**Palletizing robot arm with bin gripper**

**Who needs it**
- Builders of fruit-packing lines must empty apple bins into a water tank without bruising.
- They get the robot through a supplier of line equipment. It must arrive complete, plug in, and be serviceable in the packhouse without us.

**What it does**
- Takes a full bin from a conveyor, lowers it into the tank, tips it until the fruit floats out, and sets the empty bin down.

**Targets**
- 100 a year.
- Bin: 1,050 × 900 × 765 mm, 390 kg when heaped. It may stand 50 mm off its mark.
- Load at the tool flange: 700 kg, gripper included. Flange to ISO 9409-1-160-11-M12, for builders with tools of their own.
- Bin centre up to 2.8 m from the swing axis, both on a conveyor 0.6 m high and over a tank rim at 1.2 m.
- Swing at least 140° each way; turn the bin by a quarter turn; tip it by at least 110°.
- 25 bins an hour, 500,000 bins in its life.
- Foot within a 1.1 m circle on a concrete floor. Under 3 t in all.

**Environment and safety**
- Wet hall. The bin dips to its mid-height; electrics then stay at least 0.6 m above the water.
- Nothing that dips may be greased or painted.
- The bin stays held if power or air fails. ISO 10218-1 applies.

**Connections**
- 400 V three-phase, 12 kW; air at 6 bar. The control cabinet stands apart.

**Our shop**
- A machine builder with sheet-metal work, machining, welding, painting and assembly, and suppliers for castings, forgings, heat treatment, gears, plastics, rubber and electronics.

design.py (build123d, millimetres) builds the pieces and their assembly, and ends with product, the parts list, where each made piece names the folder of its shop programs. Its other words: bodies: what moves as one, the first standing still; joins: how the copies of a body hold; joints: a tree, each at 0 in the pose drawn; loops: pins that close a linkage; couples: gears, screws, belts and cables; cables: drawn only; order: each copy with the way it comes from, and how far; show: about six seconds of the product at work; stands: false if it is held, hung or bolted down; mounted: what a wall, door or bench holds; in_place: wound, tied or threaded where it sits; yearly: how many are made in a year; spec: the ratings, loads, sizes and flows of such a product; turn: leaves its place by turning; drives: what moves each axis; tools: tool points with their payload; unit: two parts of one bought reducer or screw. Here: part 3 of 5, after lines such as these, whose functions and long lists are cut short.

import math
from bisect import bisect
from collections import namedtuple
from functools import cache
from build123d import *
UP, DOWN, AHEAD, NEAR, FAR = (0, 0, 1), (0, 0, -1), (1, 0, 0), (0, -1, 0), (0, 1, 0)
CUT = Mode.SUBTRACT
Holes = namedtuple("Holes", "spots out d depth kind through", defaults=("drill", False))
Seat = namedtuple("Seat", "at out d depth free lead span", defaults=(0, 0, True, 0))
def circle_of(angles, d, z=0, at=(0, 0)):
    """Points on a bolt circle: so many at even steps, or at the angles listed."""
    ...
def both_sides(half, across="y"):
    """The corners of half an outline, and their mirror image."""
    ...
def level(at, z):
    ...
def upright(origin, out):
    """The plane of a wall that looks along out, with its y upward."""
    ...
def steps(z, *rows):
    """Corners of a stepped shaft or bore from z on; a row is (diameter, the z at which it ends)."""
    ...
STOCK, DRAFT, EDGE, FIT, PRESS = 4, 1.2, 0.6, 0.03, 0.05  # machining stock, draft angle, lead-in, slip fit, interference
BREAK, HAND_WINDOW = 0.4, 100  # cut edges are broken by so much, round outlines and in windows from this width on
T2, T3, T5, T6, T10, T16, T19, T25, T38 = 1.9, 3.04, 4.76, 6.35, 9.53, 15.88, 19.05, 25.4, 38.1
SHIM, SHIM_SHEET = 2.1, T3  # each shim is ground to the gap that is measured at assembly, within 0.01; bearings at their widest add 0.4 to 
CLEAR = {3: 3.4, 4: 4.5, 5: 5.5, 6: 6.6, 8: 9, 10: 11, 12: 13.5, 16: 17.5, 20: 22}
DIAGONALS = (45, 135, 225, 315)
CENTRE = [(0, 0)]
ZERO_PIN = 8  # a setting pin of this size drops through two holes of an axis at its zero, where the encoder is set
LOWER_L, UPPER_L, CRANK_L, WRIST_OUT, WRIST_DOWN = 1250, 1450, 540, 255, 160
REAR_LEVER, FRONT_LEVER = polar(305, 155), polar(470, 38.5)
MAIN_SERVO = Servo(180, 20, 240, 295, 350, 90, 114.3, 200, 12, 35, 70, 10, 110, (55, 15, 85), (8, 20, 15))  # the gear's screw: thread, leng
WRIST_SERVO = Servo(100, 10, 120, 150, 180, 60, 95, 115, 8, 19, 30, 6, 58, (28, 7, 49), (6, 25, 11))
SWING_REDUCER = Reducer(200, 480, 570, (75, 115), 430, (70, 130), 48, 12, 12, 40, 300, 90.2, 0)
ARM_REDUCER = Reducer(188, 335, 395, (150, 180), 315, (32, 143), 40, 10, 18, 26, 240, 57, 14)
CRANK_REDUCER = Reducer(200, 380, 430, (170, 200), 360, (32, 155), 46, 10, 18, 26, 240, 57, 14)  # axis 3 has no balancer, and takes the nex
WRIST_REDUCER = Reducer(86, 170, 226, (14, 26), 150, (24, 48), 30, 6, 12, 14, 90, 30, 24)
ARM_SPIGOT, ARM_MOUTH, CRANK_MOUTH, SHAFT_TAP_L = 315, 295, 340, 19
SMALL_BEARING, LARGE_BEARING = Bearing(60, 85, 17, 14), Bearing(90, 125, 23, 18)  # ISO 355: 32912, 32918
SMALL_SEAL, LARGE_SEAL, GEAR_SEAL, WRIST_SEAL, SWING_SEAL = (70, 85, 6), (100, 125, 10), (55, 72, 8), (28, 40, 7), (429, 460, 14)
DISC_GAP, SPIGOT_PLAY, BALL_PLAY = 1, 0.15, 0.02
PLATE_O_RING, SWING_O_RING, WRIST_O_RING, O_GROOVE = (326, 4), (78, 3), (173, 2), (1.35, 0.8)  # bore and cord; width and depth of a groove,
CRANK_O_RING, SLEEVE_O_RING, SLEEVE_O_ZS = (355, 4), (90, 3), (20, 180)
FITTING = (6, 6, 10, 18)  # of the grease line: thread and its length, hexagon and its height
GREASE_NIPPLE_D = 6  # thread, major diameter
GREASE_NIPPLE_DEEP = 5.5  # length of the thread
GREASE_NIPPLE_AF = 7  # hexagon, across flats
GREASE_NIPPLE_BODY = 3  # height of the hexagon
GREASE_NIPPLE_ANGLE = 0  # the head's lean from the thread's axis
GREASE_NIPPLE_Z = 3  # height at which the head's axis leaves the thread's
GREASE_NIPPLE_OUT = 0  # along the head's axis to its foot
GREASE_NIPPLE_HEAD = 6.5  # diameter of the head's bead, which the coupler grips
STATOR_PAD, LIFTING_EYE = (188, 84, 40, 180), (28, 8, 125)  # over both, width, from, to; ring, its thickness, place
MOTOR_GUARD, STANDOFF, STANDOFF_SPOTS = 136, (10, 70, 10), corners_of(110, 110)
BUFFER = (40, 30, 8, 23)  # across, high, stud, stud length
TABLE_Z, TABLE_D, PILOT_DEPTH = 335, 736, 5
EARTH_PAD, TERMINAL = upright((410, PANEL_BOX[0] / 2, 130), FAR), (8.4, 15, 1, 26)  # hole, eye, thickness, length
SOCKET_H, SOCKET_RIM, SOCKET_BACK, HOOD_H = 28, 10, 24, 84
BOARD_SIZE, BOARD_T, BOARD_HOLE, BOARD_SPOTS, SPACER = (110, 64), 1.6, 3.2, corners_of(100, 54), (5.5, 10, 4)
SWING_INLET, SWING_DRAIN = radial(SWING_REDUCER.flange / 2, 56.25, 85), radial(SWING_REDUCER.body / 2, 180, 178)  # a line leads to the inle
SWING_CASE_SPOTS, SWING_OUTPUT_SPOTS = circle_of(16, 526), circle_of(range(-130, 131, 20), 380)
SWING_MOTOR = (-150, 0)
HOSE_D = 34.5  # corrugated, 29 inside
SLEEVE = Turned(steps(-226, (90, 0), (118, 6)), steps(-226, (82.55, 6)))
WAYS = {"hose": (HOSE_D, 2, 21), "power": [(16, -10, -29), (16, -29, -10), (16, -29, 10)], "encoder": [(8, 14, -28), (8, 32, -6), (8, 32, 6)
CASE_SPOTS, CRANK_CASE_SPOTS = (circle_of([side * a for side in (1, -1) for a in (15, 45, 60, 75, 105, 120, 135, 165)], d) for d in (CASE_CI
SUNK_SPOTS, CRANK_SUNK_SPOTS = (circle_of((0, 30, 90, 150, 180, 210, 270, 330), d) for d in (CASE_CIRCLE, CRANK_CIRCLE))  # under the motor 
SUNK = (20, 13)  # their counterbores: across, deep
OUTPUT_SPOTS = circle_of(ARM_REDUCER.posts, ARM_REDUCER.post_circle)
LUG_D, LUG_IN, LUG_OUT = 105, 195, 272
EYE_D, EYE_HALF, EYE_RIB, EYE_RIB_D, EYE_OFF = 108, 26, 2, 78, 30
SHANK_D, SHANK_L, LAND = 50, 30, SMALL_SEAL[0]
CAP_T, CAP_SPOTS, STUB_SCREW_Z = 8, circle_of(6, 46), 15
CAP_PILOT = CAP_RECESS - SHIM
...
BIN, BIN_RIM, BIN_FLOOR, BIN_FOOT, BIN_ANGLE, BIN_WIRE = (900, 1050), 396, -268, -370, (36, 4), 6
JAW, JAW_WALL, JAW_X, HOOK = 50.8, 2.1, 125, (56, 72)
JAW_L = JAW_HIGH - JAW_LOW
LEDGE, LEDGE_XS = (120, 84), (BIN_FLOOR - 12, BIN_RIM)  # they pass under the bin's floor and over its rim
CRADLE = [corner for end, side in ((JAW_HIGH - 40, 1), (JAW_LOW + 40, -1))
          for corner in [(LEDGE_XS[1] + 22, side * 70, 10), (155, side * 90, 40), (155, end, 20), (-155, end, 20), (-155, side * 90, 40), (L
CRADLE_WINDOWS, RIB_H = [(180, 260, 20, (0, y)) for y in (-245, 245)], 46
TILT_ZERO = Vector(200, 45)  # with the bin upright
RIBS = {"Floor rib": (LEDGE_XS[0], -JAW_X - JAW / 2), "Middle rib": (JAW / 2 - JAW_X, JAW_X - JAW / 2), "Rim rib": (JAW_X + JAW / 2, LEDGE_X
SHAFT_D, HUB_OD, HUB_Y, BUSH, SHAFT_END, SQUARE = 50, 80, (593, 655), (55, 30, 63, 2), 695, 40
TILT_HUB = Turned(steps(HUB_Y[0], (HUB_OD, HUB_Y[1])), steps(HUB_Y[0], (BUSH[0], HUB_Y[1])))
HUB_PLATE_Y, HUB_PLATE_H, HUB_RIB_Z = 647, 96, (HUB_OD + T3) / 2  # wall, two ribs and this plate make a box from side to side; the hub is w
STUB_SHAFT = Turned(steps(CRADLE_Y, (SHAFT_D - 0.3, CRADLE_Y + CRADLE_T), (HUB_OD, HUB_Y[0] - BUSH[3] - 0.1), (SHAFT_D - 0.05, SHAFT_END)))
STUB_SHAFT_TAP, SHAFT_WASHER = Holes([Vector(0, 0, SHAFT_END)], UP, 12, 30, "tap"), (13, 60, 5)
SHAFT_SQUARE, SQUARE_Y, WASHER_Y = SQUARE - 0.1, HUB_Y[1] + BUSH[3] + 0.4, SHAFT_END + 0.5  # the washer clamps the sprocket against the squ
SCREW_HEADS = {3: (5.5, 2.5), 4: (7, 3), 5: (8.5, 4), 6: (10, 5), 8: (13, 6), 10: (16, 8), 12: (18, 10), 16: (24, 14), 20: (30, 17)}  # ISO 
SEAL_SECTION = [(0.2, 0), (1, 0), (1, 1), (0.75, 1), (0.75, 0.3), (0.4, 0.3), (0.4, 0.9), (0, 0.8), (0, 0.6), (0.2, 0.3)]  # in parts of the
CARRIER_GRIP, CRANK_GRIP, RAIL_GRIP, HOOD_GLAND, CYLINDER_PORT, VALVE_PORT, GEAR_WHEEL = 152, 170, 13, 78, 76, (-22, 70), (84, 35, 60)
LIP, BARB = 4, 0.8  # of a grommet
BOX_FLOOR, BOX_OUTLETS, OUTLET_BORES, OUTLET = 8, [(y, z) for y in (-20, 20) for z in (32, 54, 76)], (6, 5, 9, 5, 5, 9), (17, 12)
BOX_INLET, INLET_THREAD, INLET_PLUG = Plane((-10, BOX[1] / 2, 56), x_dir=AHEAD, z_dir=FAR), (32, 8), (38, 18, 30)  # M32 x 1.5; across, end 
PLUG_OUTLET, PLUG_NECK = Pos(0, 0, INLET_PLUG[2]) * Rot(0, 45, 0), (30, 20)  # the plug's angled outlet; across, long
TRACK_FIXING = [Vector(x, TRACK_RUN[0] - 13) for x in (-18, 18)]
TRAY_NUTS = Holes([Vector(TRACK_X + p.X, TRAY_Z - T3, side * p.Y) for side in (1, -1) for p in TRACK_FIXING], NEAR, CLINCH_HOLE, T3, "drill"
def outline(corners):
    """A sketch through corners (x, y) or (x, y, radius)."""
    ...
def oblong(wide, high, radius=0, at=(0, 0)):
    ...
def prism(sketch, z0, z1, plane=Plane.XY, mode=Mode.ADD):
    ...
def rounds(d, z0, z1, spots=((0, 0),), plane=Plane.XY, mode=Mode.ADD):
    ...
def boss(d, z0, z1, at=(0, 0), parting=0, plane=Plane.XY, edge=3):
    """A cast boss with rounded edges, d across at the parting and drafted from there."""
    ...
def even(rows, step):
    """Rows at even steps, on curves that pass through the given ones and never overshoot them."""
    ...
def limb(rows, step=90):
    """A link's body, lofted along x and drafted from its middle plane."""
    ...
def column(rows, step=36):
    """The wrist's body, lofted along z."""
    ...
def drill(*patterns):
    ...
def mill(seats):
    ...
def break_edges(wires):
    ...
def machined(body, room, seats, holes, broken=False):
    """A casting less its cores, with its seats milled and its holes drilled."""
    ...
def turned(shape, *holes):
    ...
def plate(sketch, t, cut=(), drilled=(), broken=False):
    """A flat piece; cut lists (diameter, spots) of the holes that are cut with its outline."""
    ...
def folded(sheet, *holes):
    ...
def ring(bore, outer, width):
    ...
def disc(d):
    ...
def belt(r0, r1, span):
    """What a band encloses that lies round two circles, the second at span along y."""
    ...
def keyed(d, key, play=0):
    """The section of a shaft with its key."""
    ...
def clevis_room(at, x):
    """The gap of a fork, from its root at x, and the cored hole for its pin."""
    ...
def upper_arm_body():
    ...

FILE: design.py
@cache
def upper_arm_room():
    rows = [(x, y0 + UPPER_WALL, y1 - UPPER_WALL, near - UPPER_WALL, far - UPPER_WALL, 8, r1 - UPPER_WALL) for x, y0, y1, near, far, _, r1 in even(UPPER_ROWS, 50) if UPPER_ROOM_X[0] < x < UPPER_ROOM_X[1]]
    with BuildPart() as room:
        add(limb(rows))
        rounds(ELBOW_D - 10, -ELBOW_HALF, ELBOW_HALF, mode=CUT)
        rounds(LARGE_RIB_D, -ELBOW_HALF - 2 * STOCK, ELBOW_HALF + 2 * STOCK)
        add(clevis_room(TAIL_AT, TAIL_GAP_X))
        rounds(KNUCKLE_CORE, -KNUCKLE_HALF - 2 * STOCK, KNUCKLE_HALF + 2 * STOCK, [KNUCKLE_AT])
        rounds(*KNUCKLE_RELIEF, [KNUCKLE_AT])
        rounds(ROUND_WINDOW, -2 * SIDE_PAD.origin.Z - STOCK, STOCK, plane=SIDE_PAD)
        for pad in TOP_PADS:
            prism(oblong(*OVAL_WINDOW, 20), -35, STOCK, pad)
        rounds(HOSE_MOUTH_D, -20, 160, plane=HOSE_MOUTH)
    return room.part


def make_upper_arm():
    return machined(upper_arm_body(), upper_arm_room(), UPPER_SEATS, UPPER_HOLES, broken=True)


def make_round_cover():
    return plate(disc(ROUND_COVER), T3, [(CLEAR[6], ROUND_SPOTS)])


def make_oval_cover():
    return plate(oblong(*OVAL_COVER, 32), T3, [(CLEAR[6], OVAL_SPOTS)])


def rod_body(rows, length, eye_d):
    with BuildPart() as body:
        add(limb(rows))
        for x in (0, length):
            boss(eye_d, -EYE_HALF - STOCK, EYE_HALF + STOCK, (x, 0))
    return body.part


def rod_room(length):
    with BuildPart() as room:
        rounds(EYE_RIB_D - 2 * STOCK, -EYE_HALF - 2 * STOCK, EYE_HALF + 2 * STOCK, [(0, 0), (length, 0)])
    return room.part


def rod(rows, length, eye_d):
    return machined(rod_body(rows, length, eye_d), rod_room(length), rod_seats(length, eye_d), rod_holes(rows), broken=True)


def make_drive_rod():
    return rod(DRIVE_ROD_ROWS, LOWER_L, CLEVIS_D)


def make_rear_levelling_rod():
    return rod(REAR_ROD_ROWS, LOWER_L, EYE_D)


def make_top_levelling_rod():
    return rod(TOP_ROD_ROWS, UPPER_L, EYE_D)


def blend(corner, a, b):
    """What rounds the bell crank's window between two bars that leave a corner along a and b."""
    half = math.radians(a.get_angle(b) / 2)
    middle = (a.normalized() + b.normalized()).normalized() / math.sin(half)
    sunk = BELL_BAR[0] / 2 - 8
    tip, centre = corner + middle * sunk, corner + middle * (BELL_BAR[0] / 2 + BELL_BLEND - 1)
    reach = (centre - tip).length * math.cos(half)
    return outline([tuple(p)[:2] for p in (tip, tip + a.normalized() * reach, centre, tip + b.normalized() * reach)]) - Pos(centre) * disc(2 * BELL_BLEND)


def bell_crank_body():
    wide, thick = BELL_BAR
    with BuildPart() as body:
        for a, b in ((Vector(), REAR_LEVER), (Vector(), FRONT_LEVER), (REAR_LEVER, FRONT_LEVER)):
            bar, length = Plane(level(a, BELL_MID), x_dir=b - a, z_dir=UP), (b - a).length
            side = wide / 2 - thick / 2 * math.tan(math.radians(DRAFT))
            prism(outline(both_sides([(side, -thick / 2, 5), (wide / 2, 0), (side, thick / 2, 5)], "x")), 0, length, Plane(bar.origin, x_dir=bar.y_dir, z_dir=bar.x_dir))
            for face in (bar.offset(thick / 2 + 1), bar.reverse().offset(thick / 2 + 1)):
                extrude(face * oblong(length - 190, BELL_GROOVE[0], 14, (length / 2 + 5, 0)), -BELL_GROOVE[1] - 1, taper=25, mode=CUT)
        for corner, other in ((FRONT_LEVER, REAR_LEVER), (REAR_LEVER, FRONT_LEVER)):
            for side in (UP, DOWN):
                extrude(Plane.XY.offset(BELL_MID) * blend(corner, -corner, other - corner), thick / 2 - 2, dir=side, taper=DRAFT)
        boss(ELBOW_D - 4, BELL_IN - STOCK, LUG_OUT + STOCK, parting=BELL_MID)
        boss(LUG_D, LUG_IN, LUG_OUT + STOCK, REAR_LEVER, BELL_MID)
        boss(CLEVIS_D, LUG_IN - STOCK, LUG_OUT + STOCK, FRONT_LEVER, BELL_MID)
    return body.part


def bell_crank_room():
    with BuildPart() as room:
        rounds(LARGE_RIB_D, BELL_IN - 2 * STOCK, LUG_OUT + 2 * STOCK)
    return room.part


def make_bell_crank():
    return machined(bell_crank_body(), bell_crank_room(), BELL_SEATS, BELL_HOLES, broken=True)


# ---- Pins, sleeves and caps
def make_stub_pin():
    return turned(STUB_PIN, *STUB_HOLES)


def make_pivot_cap():
    return turned(PIVOT_CAP, *CAP_HOLES)


def make_pivot_shim():
    return plate(disc(SMALL_BEARING.bore - 2), SHIM, [(CLEAR[6], CAP_SPOTS), (GREASE_WAY, CENTRE)])


def make_elbow_shim():
    return plate(disc(LARGE_BEARING.bore - 2), SHIM, [(CLEAR[10], RETAINER_SPOTS)])


def make_wrist_shim():
    return ring(EYE_RIB_D, SMALL_BEARING.outer - 0.4, SHIM)


def make_clevis_pin():
    with BuildPart() as pin:
        add(turned(CLEVIS_PIN, *CLEVIS_PIN_HOLES))
        with Locations((0, 0, CLEVIS_END + CAP_PILOT - CLEVIS_HALF)):  # the grease bore ends in the drill's point
            Cone(0, GREASE_BORE / 2, 0.3 * GREASE_BORE, align=(Align.CENTER, Align.CENTER, Align.MAX), mode=CUT)
    return pin.part


def make_clevis_sleeve():
    return turned(CLEVIS_SLEEVE)


def make_elbow_shaft():
    return turned(ELBOW_SHAFT, *ELBOW_SHAFT_HOLES)


def make_elbow_sleeve():
    return turned(ELBOW_SLEEVE)


def make_elbow_retainer():
    return turned(RETAINER, RETAINER_HOLES)


def make_elbow_cap():
    return turned(ELBOW_CAP, ELBOW_CAP_HOLES, ELBOW_CAP_VENT)


def make_dome_cap():
    return turned(DOME_CAP, DOME_HOLES, DOME_TAP)


def make_wrist_shaft():
    return turned(WRIST_SHAFT, *WRIST_SHAFT_HOLES)


def make_wrist_spacer():
    return turned(WRIST_SPACER)


def make_balancer_stud():
    return turned(BALANCER_STUD, STUD_TAP)


def make_balancer_pin():
    return turned(FOOT_PIN, FOOT_PIN_HOLES)


# ---- Wrist
def wrist_cheek(side):
    with BuildPart() as cheek:
        prism(outline(WRIST_CHEEK), -WRIST_OUT_N, WRIST_OUT_N, Plane.XZ)
        prism(outline([(x, side * y, *r) for x, y, *r in CHEEK_PLAN]), WRIST_FOOT, MAST_AT.Z, mode=Mode.INTERSECT)
    return cheek.part


def wrist_floor():
    (end, radius), (at, wide, thick) = FLOOR_BAY, FLOOR_EAR
    with BuildPart() as floor:
        revolve(Rot(0, 0, 180 - FLOOR_ARC / 2) * (Plane.XZ * outline(FLOOR_BLEND)), Axis.Z, FLOOR_ARC)
        prism(outline(CHEEK_FLOOR), -WRIST_IN - 4, WRIST_IN + 4, Plane.XZ)
        prism(oblong(4 * radius, 2 * (WRIST_IN + 2), radius, (end - 2 * radius, 0)), WRIST_FOOT, 0, mode=CUT)
        prism(oblong(wide, 2 * wide, wide / 2 - 1, at - Vector(0, wide / 2)), -thick / 2, thick / 2, Plane.XZ)
    return floor.part


@cache
def wrist_body():
    with BuildPart() as body:
        add(column(WRIST_ROWS))
        add(column(WRIST_POCKET), mode=CUT)
        boss(WRIST_LIP[0], WRIST_FOOT - STOCK, WRIST_FOOT + WRIST_LIP[1], parting=WRIST_FOOT - STOCK)
        for side in (1, -1):
            add(wrist_cheek(side))
            boss(CLEVIS_D + 2, *sorted((side * (WRIST_IN - 2), side * (WRIST_OUT_N + STOCK))), PIVOT_AT, side * (WRIST_IN - 2), Plane.XZ)
        add(wrist_floor())
        boss(LUG_D, TOP_LUG_N - SHANK_L - WRIST_HOLES["stub"].depth, TOP_LUG_N + STOCK, TOP_LUG, 0, Plane.XZ)
        boss(LUG_D + 10, -FAR_LUG_N, -WRIST_OUT_N - 2, TOP_LUG, 0, Plane.XZ, 16)
        prism(oblong(MAST_BOSS[0] + 14, MAST_BOSS[1], 16, MAST_AT - Vector(7, 10)), MAST_AT.Z - MAST_BOSS[2], MAST_AT.Z)
        rounds(WRIST_PAD, WRIST_ROOF + 2, WRIST_DECK + STOCK, [WRIST_MOTOR])
    return body.part


def wrist_room():
    with BuildPart() as room:
        rounds(WRIST_REDUCER.body - 2 * STOCK, WRIST_FOOT - 2 * STOCK, WRIST_ROOF)
        rounds(SMALL_BEARING.outer - 2 * STOCK, -WRIST_OUT_N - 2 * STOCK, WRIST_OUT_N + 2 * STOCK, [PIVOT_AT], Plane.XZ)
        for side in (1, -1):
            prism(outline(WRIST_WINDOW), *sorted((side * (CHEEK_PLAN[2][1] - 2), side * WRIST_OUT_N)), Plane.XZ)
        prism(outline(HOSE_WINDOW), 60, 170, Plane.YZ)
    return room.part


def make_wrist_housing():
    return machined(wrist_body(), wrist_room(), WRIST_SEATS, WRIST_HOLES)


def make_hose_mast():
    return turned(MAST)


def make_tool_flange():
    return turned(TOOL_FLANGE, *TOOL_HOLES)


# ---- Gripper frame
def top_plate_blank():
    return plate(oblong(*TOP_PLATE), T19, [(TOP_PLATE_HOLE, TOP_PLATE_SPOTS), (TOP_PLATE_SEAT.free, CENTRE)], TOP_PLATE_DRILLED, broken=True)


def make_top_plate():
    with BuildPart() as top:
        add(top_plate_blank())
        mill([TOP_PLATE_SEAT])
    return top.part


def make_centring_ring():
    return turned(CENTRING_RING)


def make_hose_post():
    return plate(disc(MAST_D), POST_L)


def make_arch():
    return plate(outline(both_sides(ARCH, "x")), T38, broken=True)


def make_frame_web():
    return plate(outline(both_sides(WEB, "x")) - [oblong(*window) for window in WEB_WINDOWS], T19, broken=True)


def beam_blank():
    return plate(oblong(BEAM_L, BEAM_H), T25, broken=True)


def make_beam():
    """Each rail lies in a groove, whose sides take the legs' weight and the clamp's moment."""
    with BuildPart() as beam:
        add(beam_blank())
        with BuildSketch(Plane.XZ):
            with Locations(*[(side * BEAM_L / 2, GROOVE_DEPTH - GROOVE_CUTTER / 2) for side in (1, -1)]):
                SlotCenterToCenter(2 * GROOVE_L, GROOVE_CUTTER)
        extrude(amount=RAIL_GROOVE / 2, both=True, mode=CUT)
        drill(*BEAM_HOLES)
    return beam.part


def make_cross_plate():
    """The racks pass through one slot and the air tubes through the other."""
    with BuildSketch() as sketch:
        Rectangle(2 * BEAM_IN, CROSS_PLATE_H)
        with Locations((-RACK_BOX_X, 0), (RACK_BOX_X, 0)):
            SlotCenterToCenter(2 * RACK_OFF, RACK_D + 9, mode=CUT)
        with Locations((-BEAM_IN, BEAM_H / 2), (BEAM_IN, BEAM_H / 2)):
            RectangleRounded(2 * (T19 + 3), 2 * (BEAM_TOP - WEB_LOW + 8), 6, mode=CUT)  # clear of the webs and their seams
    return plate(sketch.sketch, T25, drilled=[CYLINDER_TAPS, RACK_HOLES, SENSOR_TAPS])


def tray_lips(tray):
    return [face.outer_wire() for face in tray.faces().filter_by(Axis.Y).sort_by(Axis.Y)[-2:]]


def make_tray():
    with BuildPart() as tray:
        add(folded(TRAY, TRAY_HOLES, TRAY_NUTS))
        break_edges(tray_lips(tray))
    return tray.part


def make_gripper_board():
    return plate(oblong(*BOARD_SIZE), BOARD_T, [(BOARD_HOLE, BOARD_SPOTS)])


# ---- Legs and cradles
def make_leg_side():
    return plate(outline(LEG_SIDE), SIDE_T, drilled=[SHROUD_TAPS, BLOCK_HOLES], broken=True)


def make_block_seat():
    return plate(oblong(BLOCK_FLANGE[0] + 10, BLOCK_FLANGE[1] + 10, 4), BLOCK_SEAT_T, [(CLEAR[8], BLOCK_SPOTS)])


def make_leg_wall():
    sketch = oblong(LEG_ROOM, LEG_TOP - LEG_LOW, 0, (0, (LEG_TOP + LEG_LOW) / 2)) - oblong(*LEG_WINDOW, (0, LEG_WINDOW_Z)) - oblong(*CHAIN_HATCH, (0, SHROUD_Z))
    return plate(sketch, WALL_T, [(HUB_OD + 0.2, [(0, TILT_Z)]), (CLINCH_HOLE, LINING_SPOTS), (ZERO_PIN + 0.2, both_sides([(TILT_ZERO.Y, TILT_Z + TILT_ZERO.X)], "x"))])


def make_leg_roof():
    return plate(oblong(2 * LEG_HALF, HOUSING_OUT - ROOF_IN, 2, (0, (HOUSING_OUT + ROOF_IN) / 2)), SKIN_T, [(GLAND_D, [GLAND_AT])])


def make_leg_back():
    return folded(LEG_BACK)


def make_leg_sole():
    """Keeps fruit out of the chain, and lets the water run off."""
    return plate(oblong(LEG_ROOM, SOLE_Y[1] - SOLE_Y[0]), SKIN_T, [(10, DRAINS)])


def make_end_frame():
    return plate(oblong(LEG_ROOM, HOUSING_H) - outline(both_sides(END_WINDOW, "x")), T6, drilled=[END_TAPS])


def make_end_cover():
    return plate(oblong(2 * LEG_HALF, HOUSING_H, 3), SKIN_T, [(CLEAR[6], END_SPOTS)], broken=True)


def make_yoke():
    racks = [(side * RACK_BOX_X - RACK_OFF, 0) for side in (1, -1)]
    return plate(outline(both_sides(both_sides([(LEG_ROOM / 2, YOKE_H / 4), (40, YOKE_H / 2)], "x"))), T19, [(YOKE_HOLE, CENTRE), (RACK_HOLE, racks)], [COUPLING_HOLES])


def make_gearmotor_plate():
    x, y, taper, end = LEG_ROOM / 2, GEARMOTOR_PLATE_H / 2, HORN_TAPER_Z - GEARMOTOR_Z, HORN_END_Z - GEARMOTOR_Z
    sketch = outline(both_sides([(x, y), (x, end), (x - HORN_TIP, end), (x - HORN_W, taper), (x - HORN_W, -y, 20)], "x"))
    return plate(sketch - [oblong(*window) for window in GEARMOTOR_WINDOWS], T10, [(GEARMOTOR_PILOT + 0.4, CENTRE)], [GEARMOTOR_TAPS, TENSIONER_HOLES])

def make_neck_rib():
    """The chain runs through its window; its seam to the back is welded through the wall's hatch."""
    notches = [oblong(2 * (HORN_W + HORN_PLAY), T10 + 2 * HORN_PLAY, 1, (side * LEG_ROOM / 2, GEARMOTOR_Y - T10 / 2)) for side in (1, -1)]
    return plate(oblong(LEG_ROOM, NECK_RIB_Y[1] - NECK_RIB_Y[0], 0, (0, sum(NECK_RIB_Y) / 2)) - oblong(*NECK_WINDOW, (0, CHAIN_Y)) - notches, SKIN_T)


def make_hub_rib():
    return plate(oblong(LEG_ROOM, HUB_PLATE_Y - LEG_IN - WALL_T), T3, [(10, DRAINS[1::2])])


def make_hub_plate():
    return plate(oblong(LEG_ROOM, HUB_PLATE_H), T3, [(HUB_OD + 0.2, CENTRE)])


def make_cover_bar():
    return plate(oblong(LEG_ROOM, BAR_H), T10, drilled=[BAR_TAPS])


def make_tilt_hub():
    return turned(TILT_HUB)


def make_chain_cover():
    return plate(oblong(2 * LEG_HALF, LEG_KNEE - LEG_LOW - 2, 3, (0, (LEG_KNEE + LEG_LOW) / 2 - 1)), SKIN_T, [(CLEAR[6], CHAIN_COVER_SPOTS)], broken=True)


def make_foot_guard():
    with BuildPart() as guard:
        add(folded(GUARD))
        across, along = guard.faces().sort_by(Axis.Z), guard.faces().sort_by(Axis.Y)
        chamfer([edge for face in (across[0], across[-1], along[0], along[-1]) for edge in face.edges() if abs(edge.length - SKIN_T) > 0.01], BREAK)
        drill(GUARD_HOLES)
    return guard.part


def make_leg_shroud():
    return folded(SHROUD, *SHROUD_HOLES)


def make_shroud_panel():
    return plate(oblong(2 * LEG_HALF - 1, SHROUD_H, 2, (0, SHROUD_Z)), T2, [(CLEAR[6], LINING_SPOTS)])


def make_chain_bracket():
    return plate(oblong(*TRACK_ARM, 4), T6, drilled=[TRACK_TAPS])


def make_cradle_plate():
    return plate(outline(CRADLE) - [oblong(*window) for window in CRADLE_WINDOWS], CRADLE_T, [(SHAFT_D, CENTRE), (ZERO_PIN + 0.2, [TILT_ZERO])], broken=True)


def rib(x0, x1):
    return plate(oblong(x1 - x0, RIB_H, 0, ((x0 + x1) / 2, -RIB_H / 2)), T6)


def make_floor_rib():
    return rib(*RIBS["Floor rib"])


def make_middle_rib():
    return rib(*RIBS["Middle rib"])


def make_rim_rib():
    return rib(*RIBS["Rim rib"])


def make_jaw_bar():
    with BuildPart() as bar:
        prism(oblong(JAW, JAW, 2 * JAW_WALL) - oblong(JAW - 2 * JAW_WALL, JAW - 2 * JAW_WALL, JAW_WALL), -JAW_L / 2, JAW_L / 2)
    return bar.part


def make_jaw_hook():
    return plate(oblong(*HOOK, 4), T6, [(8, [(0, (HOOK[1] - JAW) / 2)])])


def make_ledge():
    return plate(oblong(*LEDGE, 3), T10)


def make_stub_shaft():
    with BuildPart() as shaft:
        add(turned(STUB_SHAFT, STUB_SHAFT_TAP))
        prism(disc(HUB_OD) - oblong(SHAFT_SQUARE, SHAFT_SQUARE), SQUARE_Y, SHAFT_END, mode=CUT)
    return shaft.part


# ---- Bought: drives
def servo_section(side, notch):
    """A motor's square section, its corners cut back for the screws."""
    return outline(both_sides([(side / 2, side / 2 - notch), (side / 2 - 0.8 * notch, side / 2 - 0.8 * notch, notch / 3), (side / 2 - notch, side / 2),
                               (notch - side / 2, side / 2), (0.8 * notch - side / 2, side / 2 - 0.8 * notch, notch / 3), (-side / 2, side / 2 - notch)]))


def servo_sockets(m):
    """The mouths of a motor's power and encoder plugs."""
    return Vector(0, -0.75 * m.side, 0.8 * m.stator), Vector(0, -0.72 * m.cap, (m.brake + m.length) / 2)


def make_servo_stator(m):
    power = servo_sockets(m)[0]
    with BuildPart() as stator:
        prism(oblong(m.side, m.side, m.side / 16), 0, m.flange)
        prism(servo_section(m.side - 6, m.side / 4), m.flange, m.stator)
        prism(servo_section(m.side, m.side / 4), 0.6 * m.stator, m.stator)
        rounds(m.spigot - FIT, -3, 0)
        prism(oblong(0.4 * m.side, 0.3 * m.stator, 6, (0, power.Z)), 0, 0.6 * m.side, Plane.XZ)
        rounds(m.side / 4, 0, -power.Y, [(0, power.Z)], Plane.XZ)
        if m is MAIN_SERVO:
            eye, thick, z = LIFTING_EYE
            prism(oblong(*STATOR_PAD[:2], 3), *STATOR_PAD[2:])
            rounds(2.5 * thick, 0, m.side / 2 + 6, [(0, z)], Plane.XZ)
            with Locations(Pos(0, -(m.side + eye + thick) / 2, z) * Rot(0, 90, 0)):
                Torus(eye / 2, thick / 2)
            rounds(1.5 * thick, -STATOR_PAD[0] / 2 - 4, STATOR_PAD[0] / 2 + 4, [(0, sum(STATOR_PAD[2:]) / 2)], Plane.YZ)
        rounds(CLEAR[m.hole], 0, m.flange, circle_of(DIAGONALS, m.circle), mode=CUT)
        rounds(m.rotor + 2, m.flange + 5, m.stator - m.flange, mode=CUT)
        rounds(m.shaft + 0.1, -3, m.stator, mode=CUT)
    return stator.part


def shaft_tap(m):
    """The tapped centre hole in a motor's shaft."""
    return Holes([Vector(0, 0, -m.reach)], DOWN, m.screw[0], SHAFT_TAP_L, "tap")


def gear_screw_seat(m):
    """The floor of the counterbore in an input gear's end."""
    return Plane((0, 0, m.screw[0] - m.gear[2]), z_dir=DOWN)


def make_servo_rotor(m):
    with BuildPart() as rotor:
        rounds(m.shaft, -m.reach, m.brake + 8)
        chamfer(rotor.edges().group_by(Axis.Z)[0], EDGE)
        drill(shaft_tap(m))
        prism(keyed(m.shaft, m.key) - disc(m.shaft - 2), 2 - m.reach, -m.gear[1] - 5)
        rounds(m.rotor, m.flange + 5.2, m.stator - m.flange - 0.2)
        rounds(m.rotor, m.stator + 4, m.stator + 12)  # brake disc
        rounds(0.6 * m.cap, m.brake + 8, m.brake + 11)  # code disc
    return rotor.part


def make_servo_brake(m):
    with BuildPart() as brake:
        prism(oblong(0.82 * m.side, 0.82 * m.side, 0.2 * m.side), m.stator, m.brake)
        if m is MAIN_SERVO:
            rounds(6, m.brake - STANDOFF[2] - 2, m.brake, STANDOFF_SPOTS, mode=CUT)
        rounds(m.rotor + 2, m.stator, m.stator + 12.3, mode=CUT)
        rounds(m.shaft + 2, m.stator, m.brake, mode=CUT)
    return brake.part


def make_servo_encoder(m):
    plug = servo_sockets(m)[1]
    with BuildPart() as encoder:
        prism(oblong(m.cap, m.cap, m.cap / 6), m.brake, m.length)
        chamfer(encoder.edges().group_by(Axis.Z)[-1], 5)
        rounds(m.cap / 5, 0, -plug.Y, [(0, plug.Z)], Plane.XZ)
        rounds(0.7 * m.cap, m.brake, m.brake + 20, mode=CUT)
    return encoder.part


def make_input_gear(m):
    """It slides onto the motor's keyed shaft, and a screw draws it against the shaft's end."""
    d, start, end = m.gear
    with BuildPart() as gear:
        rounds(d, -end, -start)
        rounds(m.shaft + FIT, -m.reach, 0, mode=CUT)
        ends = gear.edges().filter_by(GeomType.CIRCLE).group_by(Axis.Z)
        chamfer(ends[0] + ends[-1], EDGE)
        prism(keyed(m.shaft, m.key, 0.2), -m.reach, 0, mode=CUT)
        rounds(CLEAR[m.screw[0]], -end, 0, mode=CUT)
        rounds(m.screw[2], 0, m.screw[0], plane=gear_screw_seat(m), mode=CUT)
    return gear.part


def o_groove(size, face):
    """Cuts an O-ring's groove into a face."""
    bore, cord = size
    add(face * Pos(0, 0, -O_GROOVE[1] * cord) * ring(bore, bore + 2 * O_GROOVE[0] * cord, cord), mode=CUT)


def reducer_case(r, spots, screw):
    """The pin ring with its flange and both main bearings' races; the output face is z = 0."""
    pin_circle = r.output - 12
    with BuildPart() as case:
        rounds(r.body - SPIGOT_PLAY, PILOT_DEPTH + 3, r.length)
        chamfer(case.edges().filter_by(GeomType.CIRCLE), 1)
        rounds(r.flange, *r.flange_z)
        rounds(r.output, 0, r.discs_z[0], mode=CUT)
        rounds(r.output, r.discs_z[1], r.length - r.lid, mode=CUT)
        rounds(pin_circle, *r.discs_z, mode=CUT)
        rounds(r.pin, r.discs_z[0] + 1, r.discs_z[1] - 1, circle_of(r.pins, pin_circle))
        rounds(CLEAR[screw], *r.flange_z, spots, mode=CUT)
    return case.part


def reducer_carrier(r):
    with BuildPart() as carrier:
        rounds(r.output - SPIGOT_PLAY, 0, r.discs_z[0] - 0.1)
        rounds(r.output - SPIGOT_PLAY, r.discs_z[1] + 0.1, r.length - r.lid - 0.2)
        rounds(r.post, r.discs_z[0] - 1, r.discs_z[1] + 1, circle_of(r.posts, r.post_circle))
        rounds(r.bore, 0 if r is SWING_REDUCER else 10, r.length, mode=CUT)
    return carrier.part


def make_cycloid_disc(r):
    """One lobe fewer than the ring has pins; the lobes stand just clear of the pins."""
    d, thick, throw = r.output - 12 - r.pin - 4, (r.discs_z[1] - r.discs_z[0] - DISC_GAP) / 2, 1.5
    with BuildPart() as lobed:
        rounds(d, 0, thick, [(throw, 0)])
        rounds(1.3 * r.pin, 0, thick, circle_of(r.pins - 1, d + r.pin / 2, 0, (throw, 0)), mode=CUT)
        rounds(r.post + 2 * throw + 0.04, 0, thick, circle_of(r.posts, r.post_circle, 0, (throw, 0)), mode=CUT)
        rounds(r.bore + 8, 0, thick, mode=CUT)
    return lobed.part


def make_swing_reducer_case():
    """Grease enters beside the upper disc and leaves under the lower main bearing."""
    r, (_, seal_d, seal_w) = SWING_REDUCER, SWING_SEAL
    with BuildPart() as case:
        add(reducer_case(r, SWING_CASE_SPOTS, 16))
        for z in (PILOT_DEPTH + 3, r.length - seal_w):
            rounds(seal_d, z, z + seal_w, mode=CUT)
        rounds(FITTING[0], (r.output - r.flange) / 2 - 8, 0, plane=SWING_INLET, mode=CUT)
        rounds(GREASE_BORE, (r.output - r.body) / 2, 0, plane=SWING_DRAIN, mode=CUT)
        rounds(2 * GREASE_BORE, r.discs_z[1] - 1, SWING_DRAIN.origin.Z + 5, [(-r.output / 2, 0)], mode=CUT)
    return case.part


def make_swing_reducer_carrier():
    with BuildPart() as carrier:
        add(reducer_carrier(SWING_REDUCER))
        rounds(16, 0, 32, SWING_OUTPUT_SPOTS, mode=CUT)
        rounds(MAIN_SERVO.gear[0] + 2, 0, 60, [SWING_MOTOR], mode=CUT)
        o_groove(SWING_O_RING, Plane(level(SWING_MOTOR, 0), z_dir=DOWN).location)
        bore, cord = SLEEVE_O_RING
        for z in SLEEVE_O_ZS:
            rounds(bore + 2 * O_GROOVE[1] * cord, z - O_GROOVE[0] * cord / 2, z + O_GROOVE[0] * cord / 2, mode=CUT)
    return carrier.part


def make_arm_reducer_case():
    face = ARM_REDUCER.flange_z[1]
    with BuildPart() as case:
        add(reducer_case(ARM_REDUCER, CASE_SPOTS + SUNK_SPOTS, 12))
        prism(disc(ARM_REDUCER.flange) - disc(ARM_SPIGOT - SPIGOT_PLAY), face, ARM_REDUCER.length, mode=CUT)
        rounds(ARM_MOUTH, ARM_REDUCER.discs_z[1], ARM_REDUCER.length, mode=CUT)
        rounds(SUNK[0], face - SUNK[1], face, SUNK_SPOTS, mode=CUT)
        o_groove(PLATE_O_RING, Pos(0, 0, face))
    return case.part


def make_arm_reducer_carrier():
    with BuildPart() as carrier:
        add(reducer_carrier(ARM_REDUCER))
        rounds(CLEAR[16], 0, ARM_REDUCER.length, OUTPUT_SPOTS, mode=CUT)
        rounds(26, CARRIER_GRIP, ARM_REDUCER.length, OUTPUT_SPOTS, mode=CUT)
    return carrier.part


def make_crank_reducer_case():
    face = CRANK_REDUCER.length
    with BuildPart() as case:
        add(reducer_case(CRANK_REDUCER, CRANK_CASE_SPOTS + CRANK_SUNK_SPOTS, 12))
        mill([Seat((0, 0, face), UP, CRANK_MOUTH, CRANK_REDUCER.lid)])
        rounds(SUNK[0], face - SUNK[1], face, CRANK_SUNK_SPOTS, mode=CUT)
        o_groove(CRANK_O_RING, Pos(0, 0, face))
    return case.part


def make_crank_reducer_carrier():
    """Its spigot and its screws' circle are those of the smaller size."""
    with BuildPart() as carrier:
        add(reducer_carrier(CRANK_REDUCER))
        prism(disc(CRANK_REDUCER.body) - disc(ARM_REDUCER.output - SPIGOT_PLAY), 0, PILOT_DEPTH + 3, mode=CUT)
        rounds(CLEAR[16], 0, CRANK_REDUCER.length, OUTPUT_SPOTS, mode=CUT)
        rounds(26, CRANK_GRIP, CRANK_REDUCER.length, OUTPUT_SPOTS, mode=CUT)
    return carrier.part


def make_wrist_reducer_case():
    with BuildPart() as case:
        add(reducer_case(WRIST_REDUCER, WRIST_CASE_SPOTS, 8))
        rounds(WRIST_SERVO.gear[0] + 2, WRIST_REDUCER.discs_z[1] + 1, WRIST_REDUCER.length, [WRIST_MOTOR], mode=CUT)
        rounds(ZERO_PIN, WRIST_REDUCER.flange_z[0], WRIST_REDUCER.flange_z[1] - 4, [FLANGE_ZERO], mode=CUT)
        o_groove(WRIST_O_RING, Pos(0, 0, WRIST_REDUCER.flange_z[1]))
    return case.part


def make_wrist_reducer_carrier():
    with BuildPart() as carrier:
        add(reducer_carrier(WRIST_REDUCER))
        rounds(10, 0, 21, WRIST_OUTPUT_SPOTS, mode=CUT)
    return carrier.part


def raceway(b):
    """Radius of a tapered roller bearing's outer raceway at its back and its front."""
    return b.outer / 2 - 0.22 * (b.outer - b.bore), b.outer / 2 - 0.09 * (b.outer - b.bore)


def make_bearing_cup(b):
    back, front = raceway(b)
    with BuildPart() as cup:
        revolve(Plane.XZ * outline([(back, 0), (b.outer / 2, 0, 1), (b.outer / 2, b.cup), (front, b.cup)]), Axis.Z)
    return cup.part


def make_bearing_cone(b):
    """The inner ring; its rollers are one band."""
    back, front = (r - 0.04 for r in raceway(b))
    with BuildPart() as cone:
        revolve(Plane.XZ * outline([(b.bore / 2, CONE_FACE), (back - 3, CONE_FACE), (back + (front - back) / b.cup, 1), (front, b.cup), (back - 1, b.cup + 1), (back - 1, b.width), (b.bore / 2, b.width, 1)]), Axis.Z)
    return cone.part


def make_lip_seal(bore, outer, width):
    r, h = bore / 2, (outer - bore) / 2
    with BuildPart() as seal:
        revolve(Plane.XZ * outline([(r + a * h, b * width) for a, b in SEAL_SECTION]), Axis.Z)
    return seal.part


def make_o_ring(bore, cord):
    with BuildPart() as seal:
        Torus((bore + cord) / 2, cord / 2)
    return seal.part


def make_buffer():
    d, high, stud, long = BUFFER
    with BuildPart() as buffer:
        rounds(d, 0, high)
        fillet(buffer.edges().sort_by(Axis.Z)[-1], 5)
        rounds(stud, -long, 0)
    return buffer.part


def make_balancer_tube():
    (start, end), (eye, wide) = BALANCER_BODY, FOOT_EYE
    with BuildPart() as tube:
        rounds(BALANCER_D, start, end, plane=Plane.YZ)
        chamfer(tube.edges().filter_by(GeomType.CIRCLE), 5)
        add(Plane.YZ.offset(end - 24) * ring(BALANCER_D - 3, BALANCER_D + 2, 2), mode=CUT)
        rounds(eye, -wide / 2, wide / 2)
        prism(oblong(start + 2, 0.8 * eye, 0, (start / 2, 0)), -wide / 2, wide / 2)
        Sphere(FOOT_BALL[2] / 2 + BALL_PLAY, mode=CUT)
        rounds(GAS_VALVE[0], -GAS_VALVE[1] - 6, 1, plane=GAS_PORT, mode=CUT)
        rounds(GREASE_WAY, end - 30, GAS_PORT.origin.X, [tuple(GAS_PORT.offset(-GAS_VALVE[1] - 3).origin)[1:]], Plane.YZ, CUT)
        rounds(BALANCER_D - 2 * BALANCER_WALL, start + 15, end - 25, plane=Plane.YZ, mode=CUT)
        rounds(BALANCER_ROD + 0.1, end - 30, end, plane=Plane.YZ, mode=CUT)
    return tube.part


def make_balancer_rod():
    (eye, wide), piston = TOP_EYE, BALANCER_BODY[0] + 22 - BALANCER_LINE.length
    with BuildPart() as plunger:
        rounds(BALANCER_ROD, piston, -eye / 2 - 8, plane=Plane.YZ)
        rounds(BALANCER_D - 2 * BALANCER_WALL - 0.2, piston, piston + 25, plane=Plane.YZ)
        rounds(BALANCER_ROD + 12, piston, BALANCER_BODY[1] - 25 - BALANCER_STROKE - BALANCER_LINE.length, plane=Plane.YZ)  # stroke stop
        prism(oblong(ROD_END[2] - 8, ROD_END[0] - 5, 4, (-ROD_END[2] / 2, 0)), -wide / 2, wide / 2)
        rounds(ROD_END[0], -ROD_END[2], -ROD_END[1], plane=Plane.YZ)
        prism(hexagon(ROD_END[0] + 1), -ROD_END[3], -ROD_END[2], Plane.YZ)
        rounds(eye, -wide / 2, wide / 2)
        Sphere(TOP_BALL[2] / 2 + BALL_PLAY, mode=CUT)
        drill(EYE_NIPPLE)
    return plunger.part


def make_ball(bore, wide, d):
    """The inner ring of a spherical bearing; its outer ring is one with the eye or housing."""
    with BuildPart() as ball:
        Sphere(d / 2)
        rounds(2 * d, -wide / 2, wide / 2, mode=Mode.INTERSECT)
        rounds(bore, -wide, wide, mode=CUT)
        chamfer(ball.edges().filter_by(GeomType.CIRCLE).group_by(SortBy.RADIUS)[0], 0.8)
    return ball.part


def make_gas_valve():
    with BuildPart() as valve:
        rounds(GAS_VALVE[0], -GAS_VALVE[1], 0)
        prism(hexagon(5), -4, 0, mode=CUT)
    return valve.part


def make_grease_fitting():
    thread, long, flats, high = FITTING
    with BuildPart() as fitting:
        rounds(thread, -long, 0)
        prism(hexagon(flats), 0, high)
        rounds(GREASE_WAY, -long, high, mode=CUT)
    return fitting.part


def make_grease_nipple_nipple():
    lean = math.radians(GREASE_NIPPLE_ANGLE)
    along = (math.sin(lean), 0, math.cos(lean))
    with BuildPart() as nipple:
        Cylinder(GREASE_NIPPLE_D / 2, GREASE_NIPPLE_DEEP, align=(Align.CENTER, Align.CENTER, Align.MAX))
        chamfer(nipple.edges().group_by(Axis.Z)[0], 0.6)
        with BuildSketch():
            RegularPolygon(GREASE_NIPPLE_AF / 2, 6, major_radius=False, rotation=30)  # a flat faces +x
        extrude(amount=GREASE_NIPPLE_BODY)
        with BuildSketch(Plane(origin=(0, 0, GREASE_NIPPLE_Z), x_dir=(along[2], 0, -along[0]), z_dir=(0, -1, 0))):  # half the head
            f = GREASE_NIPPLE_OUT
            Polygon((0, 0), (3, 0), (3, f), (2.45, f + 1.4), (2.45, f + 2.8), (GREASE_NIPPLE_HEAD / 2, f + 3.8), (GREASE_NIPPLE_HEAD / 2, f + 4.9), (1.6, f + 7.5), (0, f + 7.5), align=None)
        revolve(axis=Axis((0, 0, GREASE_NIPPLE_Z), along))
        with Locations(Plane(origin=(0, 0, GREASE_NIPPLE_Z), x_dir=(along[2], 0, -along[0]), z_dir=along).offset(GREASE_NIPPLE_OUT + 7.5)):
            Cylinder(1, 1, mode=Mode.SUBTRACT)
            with Locations((0, 0, -0.9)):
                Sphere(0.9)  # the ball that closes it
        with Locations((0, 0, -GREASE_NIPPLE_DEEP)):
            Cylinder(1.25, GREASE_NIPPLE_DEEP + GREASE_NIPPLE_Z, align=(Align.CENTER, Align.CENTER, Align.MIN), mode=Mode.SUBTRACT)
    return nipple.part


# ---- Bought: gripper
def rail_section(play=0):
    wide, high, waist = RAIL[0] / 2 + play, RAIL[1] + play, RAIL_WAIST / 2 + play
    return outline(both_sides([(wide, 0), (wide, 8), (waist, 11), (waist, 14), (wide, 17), (wide, high)], "x"))


def make_rail():
    with BuildPart() as rail:
        prism(rail_section(), -RAIL_L / 2, RAIL_L / 2, Plane.YZ)
        rounds(7, 0, RAIL[1], RAIL_SPOTS, mode=CUT)
        rounds(11, RAIL_GRIP, RAIL[1], RAIL_SPOTS, mode=CUT)
    return rail.part


def make_rail_block():
    with BuildPart() as block:
        prism(oblong(*BLOCK[:2], 2), BLOCK_GAP, BLOCK[2] - 1)
        prism(oblong(*BLOCK_FLANGE[:2]), BLOCK[2] - BLOCK_FLANGE[2], BLOCK[2])
        prism(rail_section(0.05), -BLOCK[0], BLOCK[0], Plane.YZ, CUT)
        rounds(8, BLOCK[2] - BLOCK_FLANGE[2], BLOCK[2], BLOCK_SPOTS, mode=CUT)
    return block.part


def make_rack_housing():
    wide, long, high = RACK_BOX
    back = upright((0, long / 2, 0), FAR)
    with BuildPart() as housing:
        prism(oblong(wide, high, 4), -long, 0, back)
        prism(oblong(wide, RACK_FLANGE[0], 4), -RACK_FLANGE[1], 0, back)
        rounds(RACK_D + 0.1, -long, 0, [(-RACK_OFF, 0), (RACK_OFF, 0)], back, CUT)
        rounds(8, -RACK_FLANGE[1], 0, RACK_SPOTS, back, CUT)
        for d, tall in (RACK_PINION, RACK_JOURNAL):
            rounds(d + 0.1, -tall / 2 - 0.1, tall / 2 + 0.1, mode=CUT)
    return housing.part


def make_rack_pinion():
    """Module 2.5, 20 teeth; pinion and racks end at their pitch lines."""
    with BuildPart() as pinion:
        for d, tall in (RACK_PINION, RACK_JOURNAL):
            rounds(d, -tall / 2, tall / 2)
    return pinion.part


def make_rack():
    with BuildPart() as rack:
        rounds(RACK_D, -RACK_L, 0)
        rounds(RACK_STUD[0], 0, RACK_STUD[1])
        prism(oblong(RACK_PINION[0] + 0.2, RACK_D, 0, (RACK_OFF, 0)), -RACK_L, RACK_TEETH_L - RACK_L, mode=CUT)
    return rack.part


def make_cylinder_body():
    with BuildPart() as body:
        prism(oblong(CYLINDER_SIDE - 5, CYLINDER_SIDE - 5, 18), -CYLINDER_L, 0)
        for z in (-CYLINDER_L, -CYLINDER_CAP):
            prism(oblong(CYLINDER_SIDE, CYLINDER_SIDE, 8), z, z + CYLINDER_CAP)
            rounds(20, 0, CYLINDER_PORT, [(0, z + CYLINDER_CAP / 2)], Plane.YZ)
        rounds(CYLINDER_COLLAR[0], -CYLINDER_L - 4, CYLINDER_COLLAR[1])
        rounds(CYLINDER_BORE, CYLINDER_CAP - CYLINDER_L, -CYLINDER_CAP, mode=CUT)
        rounds(PISTON_ROD + 0.1, -CYLINDER_CAP, CYLINDER_COLLAR[1], mode=CUT)
        prism(oblong(CYLINDER_FLANGE[0], CYLINDER_SIDE - 2, 4), -CYLINDER_L - CYLINDER_FLANGE[1], -CYLINDER_L)
        rounds(CLEAR[12], -CYLINDER_L - CYLINDER_FLANGE[1], -CYLINDER_L, CYLINDER_SPOTS, mode=CUT)
    return body.part


def make_cylinder_rod():
    with BuildPart() as piston:
        rounds(CYLINDER_BORE - 0.1, CYLINDER_CAP - CYLINDER_L - CLAMP_RANGE[0], -CYLINDER_CAP - CLAMP_RANGE[1])
        rounds(PISTON_ROD, -CYLINDER_CAP - CLAMP_RANGE[1], ROD_OUT)
        rounds(ROD_THREAD[0], ROD_OUT, ROD_OUT + ROD_THREAD[1])
    return piston.part


def make_coupling_housing():
    side, high = COUPLING
    with BuildPart() as housing:
        prism(oblong(side, side, 8), 0, high)
        rounds(YOKE_HOLE, 0, high, mode=CUT)
        rounds(8, 0, high, COUPLING_SPOTS, mode=CUT)
        with Locations((0, 0, COUPLING_MID)):
            Sphere(COUPLING_BALL[2] / 2 + BALL_PLAY, mode=CUT)
    return housing.part


def make_gearmotor_case():
    with BuildPart() as case:
        prism(oblong(GEARBOX_FLANGE[0], GEARBOX_FLANGE[0], 10), 0, GEARBOX_FLANGE[1])
        prism(oblong(GEARBOX[0], GEARBOX[0], 30), 0, GEARBOX[1])
        prism(oblong(TILT_MOTOR[0], TILT_MOTOR[0], 10, (0, GEARMOTOR_PLUG[2])), 0, TILT_MOTOR[1], Plane.YZ)
        rounds(24, -GEARMOTOR_PLUG[1], 0, [GEARMOTOR_PLUG[::2]], Plane.XZ)
        rounds(GEARMOTOR_PILOT, -5, 0)
        rounds(CLEAR[8], 0, GEARBOX_FLANGE[1], GEARMOTOR_SPOTS, mode=CUT)
        rounds(GEARMOTOR_SHAFT[0] + 0.1, -5, GEARBOX[1] - 10, mode=CUT)
        rounds(GEAR_WHEEL[0] + 2, GEAR_WHEEL[1] - 0.2, GEAR_WHEEL[2] + 0.2, mode=CUT)
    return case.part


def make_gearmotor_shaft():
    d, long, key = GEARMOTOR_SHAFT
    with BuildPart() as shaft:
        rounds(d, -long, GEARBOX[1] - 12)
        prism(keyed(d, key), -long, -8)
        rounds(*GEAR_WHEEL)
    return shaft.part


def pitch_d(teeth):
    return CHAIN_PITCH / math.sin(math.pi / teeth)


def make_sprocket(teeth, bore, hub_d, z0, z1, phase):
    with BuildPart() as wheel:
        rounds(pitch_d(teeth) + 2 * TOOTH_TIP, -TOOTH_W / 2, TOOTH_W / 2)
        with BuildSketch():
            with PolarLocations(pitch_d(teeth) / 2, teeth, phase):
                Circle(ROLLER / 2 + 0.05)
                Polygon((-3.3, 7.2), (-3.3, -7.2), (8, -12.5), (8, 12.5), align=None)
        extrude(amount=TOOTH_W, both=True, mode=CUT)
        rounds(hub_d, z0, z1)
        prism(bore, z0, z1, mode=CUT)
    return wheel.part


def make_small_sprocket():
    d, _, key = GEARMOTOR_SHAFT
    with BuildPart() as wheel:
        add(make_sprocket(TEETH[0], keyed(d, key, 0.2), *SPROCKET_HUB, 90))
        drill(SPROCKET_TAP)
    return wheel.part


def make_large_sprocket():
    with BuildPart() as wheel:
        add(make_sprocket(TEETH[1], oblong(SQUARE, SQUARE, 2), 80, SQUARE_Y - CHAIN_Y, WASHER_Y - CHAIN_Y, 270))
        rounds(WHEEL_HOLES[0], -TOOTH_W, TOOTH_W, WHEEL_HOLES[1], mode=CUT)
    return wheel.part


def make_roller_chain():
    """About the large sprocket, with the small one along y; the side plates are two bands."""
    span, (small, large) = GEARMOTOR_Z - TILT_Z, (pitch_d(n) / 2 for n in TEETH)
    top = circle_of([90 + 360 / TEETH[0] * k for k in range(-3, 4)], 2 * small, 0, (0, span))
    low = circle_of([270 + 360 / TEETH[1] * k for k in range(-7, 8)], 2 * large)
    ends = (Vector(large, CHAIN_PITCH / 2), Vector(small, span - CHAIN_PITCH / 4))
    links = round((ends[1] - ends[0]).length / CHAIN_PITCH)
    run = [ends[0] + (ends[1] - ends[0]) * (k / links) for k in range(links + 1)]
    band = belt(large + CHAIN_H / 2, small + CHAIN_H / 2, span) - belt(large - CHAIN_H / 2, small - CHAIN_H / 2, span)
    with BuildPart() as chain:
        for side in (1, -1):
            prism(band, *sorted((side * CHAIN_INNER / 2, side * CHAIN_OUTER / 2)))
        rounds(ROLLER, -CHAIN_INNER / 2, CHAIN_INNER / 2, [*top, *low, *run, *((-p.X, p.Y) for p in run)])
    return chain.part


def make_bush():
    outer, long, flange, thick = BUSH
    with BuildPart() as bush:
        rounds(outer + PRESS, thick - long, 0)
        rounds(flange, 0, thick)
        rounds(SHAFT_D + 0.15, -long, thick, mode=CUT)
    return bush.part

def make_chain_tensioner():
    """A screw sets the shoe against the chain; it stands drawn back, at a straight chain."""
    long, high, deep = TENSIONER
    with BuildPart() as tensioner:
        prism(oblong(long, high, 3), -deep, 0)
        rounds(SHOE_D, 2 - deep, -5, [(long / 2, 0)])
        prism(Pos(0, -deep / 2) * hexagon(13), -long / 2 - 12, 0, Plane.YZ)
        rounds(6, -14, 0, TENSIONER_SPOTS, mode=CUT)
    return tensioner.part


def make_cable_chain_run():
    """The links that lie in the tray."""
    (wide, high), (start, end) = TRACK, TRACK_RUN
    with BuildPart() as run:
        prism(oblong(wide, high, 0, (0, high / 2)) - oblong(wide - 2 * TRACK_WALL, high - 2 * TRACK_WALL, 0, (0, high / 2)), -end, -start, Plane.XZ)
        with Locations(*[(0, y, high) for y in range(start + TRACK_PITCH, end - 8, TRACK_PITCH)]):
            Box(wide - 10, 9, 3 * TRACK_WALL, mode=CUT)
        prism(oblong(wide, 26, 0, (0, start - 12)), 0, TRACK_WALL)
        rounds(CLEAR[6], 0, TRACK_WALL, TRACK_FIXING, mode=CUT)
    return run.part


def make_cable_chain_loop():
    """The bend and upper run; they move as one with the leg and slide in the lower run."""
    (bend_y, radius), wide, high = TRACK_BEND, TRACK[0] - 2 * TRACK_WALL - 0.6, TRACK[1] - 2 * TRACK_WALL - 0.6
    middle, foot = TRACK[1] / 2 + radius, LEG_TOP + SKIN_T + T6 - TRAY_Z
    with BuildPart() as loop:
        prism(oblong(wide, 40, 0, (0, TRACK_FOOT_Y)), foot, middle + radius)
        prism(oblong(90, 40, 4, (0, TRACK_FOOT_Y)), foot, foot + 6)
        rounds(TINE, -TRACK_FOOT_Y, TINE_L - TRACK_END, [(0, middle + radius - TINE_OFF)], Plane.XZ)
        for inset, mode in ((0, Mode.ADD), (4, CUT)):
            with BuildSketch(Plane.YZ):
                with Locations((bend_y, middle)):
                    Circle(radius + high / 2 - inset)
                    Circle(radius - high / 2 + inset, mode=CUT)
                    Rectangle(4 * radius, 4 * radius, align=(Align.MAX, Align.CENTER), mode=CUT)
                for z, start in ((middle + radius, TRACK_END), (middle - radius, TRACK_RUN[1] - CLAMP_RANGE[1] - 15)):
                    add(oblong(bend_y - start, high - 2 * inset, 0, ((bend_y + start) / 2, z)))
            extrude(amount=wide / 2 - inset, both=True, mode=mode)
        joints = [Pos(0, y, middle) for y in range(TRACK_END + TRACK_PITCH, bend_y - 8, TRACK_PITCH)] + [Pos(0, bend_y, middle) * Rot(-a, 0, 0) for a in range(0, 180, 20)]
        with Locations(*[at * Pos(0, 0, radius + high / 2) for at in joints]):
            Box(wide + 2, 8, 5, mode=CUT)
        rounds(CLEAR[6], foot, foot + 6, [p + Vector(0, TRACK_FOOT_Y) for p in TRACK_SPOTS], mode=CUT)
    return loop.part


def make_shroud_strap():
    wide, deep, at = 2 * (LEG_HALF + T2), LEG_OUT - LEG_IN + 3 + 1.5 * T2, (0, (LEG_OUT + LEG_IN + 3 - T2 / 2) / 2)
    return plate(oblong(wide + 2 * BAND[1], deep + 2 * BAND[1], BAND[1], at) - oblong(wide, deep, 0, at), BAND[0])


def make_cable_clamp():
    return plate(disc(SLEEVE.inside[0][0] + 1.5), 20, [(d, [at]) for d, *at in (WAYS["hose"], *WAYS["power"], *WAYS["encoder"])])


def make_grommet(bore, hole, wall):
    with BuildPart() as grommet:
        revolve(Plane.XZ * outline([(d / 2, z) for d, z in ((bore, -wall - LIP), (hole - 2, -wall - LIP), (hole + 2 * BARB, -wall), *steps(-wall, (hole, 0), (hole + LIP, LIP)), (bore, LIP))]), Axis.Z)
    return grommet.part


def cable_tie(bar, hose):
    """Round a bar and the hose that lies along it."""
    (wide, thick), apart = TIE, (bar + hose) / 2
    return plate(belt(bar / 2 + thick, hose / 2 + thick, apart) - belt(bar / 2, hose / 2, apart) + oblong(7, 5, 0, (0, -bar / 2 - 3)), wide)


def make_cable_tie():
    return cable_tie(MAST_D, HOSE_D)


def make_conduit_tie():
    return cable_tie(TINE, CONDUIT_D)


def make_gripper_socket():
    with BuildPart() as socket:
        rounds(INLET_THREAD[0], -INLET_THREAD[1], 0)
        prism(hexagon(INLET_THREAD[0] + 4), 0, 5)
        rounds(INLET_THREAD[0] - 2, 0, INLET_PLUG[1])
    return socket.part


def make_gripper_plug():
    with BuildPart() as plug:
        rounds(INLET_PLUG[0], 6, INLET_PLUG[2])
        chamfer(plug.edges().sort_by(Axis.Z)[-1], 3)
        with Locations(PLUG_OUTLET):
            Sphere(PLUG_NECK[0] / 2 + 0.5)
        rounds(PLUG_NECK[0], 0, PLUG_NECK[1], plane=Plane(PLUG_OUTLET))
        rounds(INLET_THREAD[0] - 2, 0, INLET_PLUG[1], mode=CUT)
    return plug.part


def make_junction_box():
    wide, high, deep = BOX
    with BuildPart() as box:
        prism(oblong(wide, high, 5), 0, deep)
        prism(oblong(2 * BOX_SPOTS[1].X + 20, 24, 6, (0, BOX_SPOTS[1].Y)), 0, BOX_FLOOR)  # feet, outside the seal
        rounds(OUTLET[0], 0, wide / 2 + OUTLET[1], BOX_OUTLETS, Plane.YZ)
        prism(oblong(wide - 2 * BOX_WALL, high - 2 * BOX_WALL, 3), BOX_FLOOR, deep, mode=CUT)
        rounds(10, 0, deep, LID_SPOTS)
        rounds(4, deep - 12, deep, LID_SPOTS, mode=CUT)
        rounds(CLEAR[6], 0, BOX_FLOOR, BOX_SPOTS, mode=CUT)
        rounds(3, 1, BOX_FLOOR, BOARD_SPOTS, mode=CUT)
        rounds(INLET_THREAD[0] + 12, -INLET_THREAD[1], 0, plane=BOX_INLET)
        rounds(INLET_THREAD[0], -INLET_THREAD[1], 0, plane=BOX_INLET, mode=CUT)
        for d, at in zip(OUTLET_BORES, BOX_OUTLETS):
            rounds(d, 0, wide, [at], Plane.YZ, CUT)
    return box.part


def make_junction_box_lid():
    return plate(oblong(*BOX[:2], 5), BOX_WALL, [(CLEAR[4], LID_SPOTS)])


def make_valve_terminal():
    wide, high, deep = VALVE
    with BuildPart() as valves:
        prism(oblong(wide, high, 4), 0, CAP_T)
        prism(oblong(wide - 44, high - 10, 3), 0, deep / 2)
        for x in VALVE_XS:
            prism(oblong(32, high - 20, 3, (x, 0)), 0, deep)
        rounds(16, 0, VALVE_PORT[1], [(x, VALVE_PORT[0]) for x in VALVE_XS])
        rounds(CLEAR[6], 0, CAP_T, VALVE_SPOTS, mode=CUT)
    return valves.part


def make_bin_sensor():
    with BuildPart() as sensor:
        prism(oblong(*SENSOR[:2], 3), 0, SENSOR[2])
        prism(oblong(20, SENSOR[1], 3), 0, 20)
        rounds(14, 0, SENSOR[1] / 2 + 4, [(0, 11)], Plane.XZ)
        rounds(CLEAR[6], 0, SENSOR[2], SENSOR_SPOTS, mode=CUT)
    return sensor.part


def make_bin():
    """Angle iron and wires round a plastic liner; x is its own upward."""
    (wide, long), (leg, t) = BIN, BIN_ANGLE
    with BuildPart() as crate:
        prism(oblong(wide, long), BIN_FOOT, BIN_RIM, Plane.YZ)
        prism(oblong(wide - 2 * t, long - 2 * t), BIN_FLOOR + t, BIN_RIM - t, Plane.YZ, CUT)
        prism(oblong(wide - 2 * t, long - 2 * t), BIN_FOOT, BIN_FLOOR, Plane.YZ, CUT)
        prism(oblong(wide - 2 * leg, long - 2 * leg), 0, BIN_RIM, Plane.YZ, CUT)
        middle = (BIN_RIM + BIN_FLOOR) / 2
        for x0, x1 in ((BIN_FOOT - 1, BIN_FLOOR), (BIN_FLOOR + leg, middle - leg / 2), (middle + leg / 2, BIN_RIM - leg)):
            with Locations(((x0 + x1) / 2, 0, 0)):
                Box(x1 - x0, wide - 2 * leg, 2 * long, mode=CUT)
                Box(x1 - x0, 2 * wide, long - 2 * leg, mode=CUT)
        prism(oblong(wide - 4 * t, long - 4 * t) - oblong(wide - 5 * t, long - 5 * t), BIN_FLOOR + 1, BIN_RIM - 1, Plane.YZ)
        wires = [(side * (wide / 2 - t), k * long / 5) for side in (1, -1) for k in (-1.5, -0.5, 0.5, 1.5)] + [(k * wide / 3, side * (long / 2 - t)) for side in (1, -1) for k in (-0.5, 0.5)]
        rounds(BIN_WIRE, BIN_FLOOR + 1, BIN_RIM - 1, wires, Plane.YZ)
    return crate.part


# ---- Bought: plugs and fasteners
def make_socket(_, wide, high):
    with BuildPart() as socket:
        prism(oblong(wide, high + 24, 4), 0, 5)
        prism(oblong(wide, high, 8), 0, SOCKET_H)
        prism(oblong(wide - SOCKET_RIM - 1, high - SOCKET_RIM - 1, 4), -SOCKET_BACK, SOCKET_H + 12)
        rounds(CLEAR[4], 0, 5, [(0, side * (high / 2 + 6)) for side in (1, -1)], mode=CUT)
        rounds(12, -wide / 2 - 5, wide / 2 + 5, [(side * high / 4, SOCKET_H - 8) for side in (1, -1)], Plane.YZ)
    return socket.part


def make_hood(_, wide, high):
    with BuildPart() as hood:
        extrude(Plane.XY.offset(SOCKET_H) * oblong(wide, high, 12), HOOD_H, taper=3)
        fillet(hood.edges().group_by(Axis.Z)[-1], 6)
        prism(oblong(wide + 8, high + 8, 12), SOCKET_H + 4, SOCKET_H + 14)
        rounds(34, 0, high / 2 + 22, [(0, HOOD_GLAND)], Plane.XZ)
        prism(oblong(wide - SOCKET_RIM - 1, high - SOCKET_RIM - 1, 4), 0, SOCKET_H + 12, mode=CUT)
    return hood.part


def make_earth_terminal():
    hole, eye, thick, long = TERMINAL
    with BuildPart() as terminal:
        prism(disc(eye) + oblong(6, long, 0, (0, -long / 2)), 0, thick)
        rounds(7, long - 12, long, [(0, 3.8)], Plane.XZ)
        rounds(hole, 0, thick, mode=CUT)
    return terminal.part


def hexagon(flats):
    with BuildSketch() as sketch:
        RegularPolygon(flats / 2, 6, major_radius=False)
    return sketch.sketch


@cache
def cap_screw(d, length):
    head, key = SCREW_HEADS[d]
    with BuildPart() as screw:
        rounds(d, -length, 0)
        rounds(head, 0, d)
        prism(hexagon(key), d / 2, d, mode=CUT)
    return screw.part


@cache
def button_screw(length):
    with BuildPart() as screw:
        rounds(6, -length, 0)
        revolve(Plane.XZ * outline([(0, 0), (5.25, 0), (5.25, 0.8), (2.9, 3.3), (0, 3.3)]), Axis.Z)
        prism(hexagon(4), 1, 3.3, mode=CUT)
    return screw.part
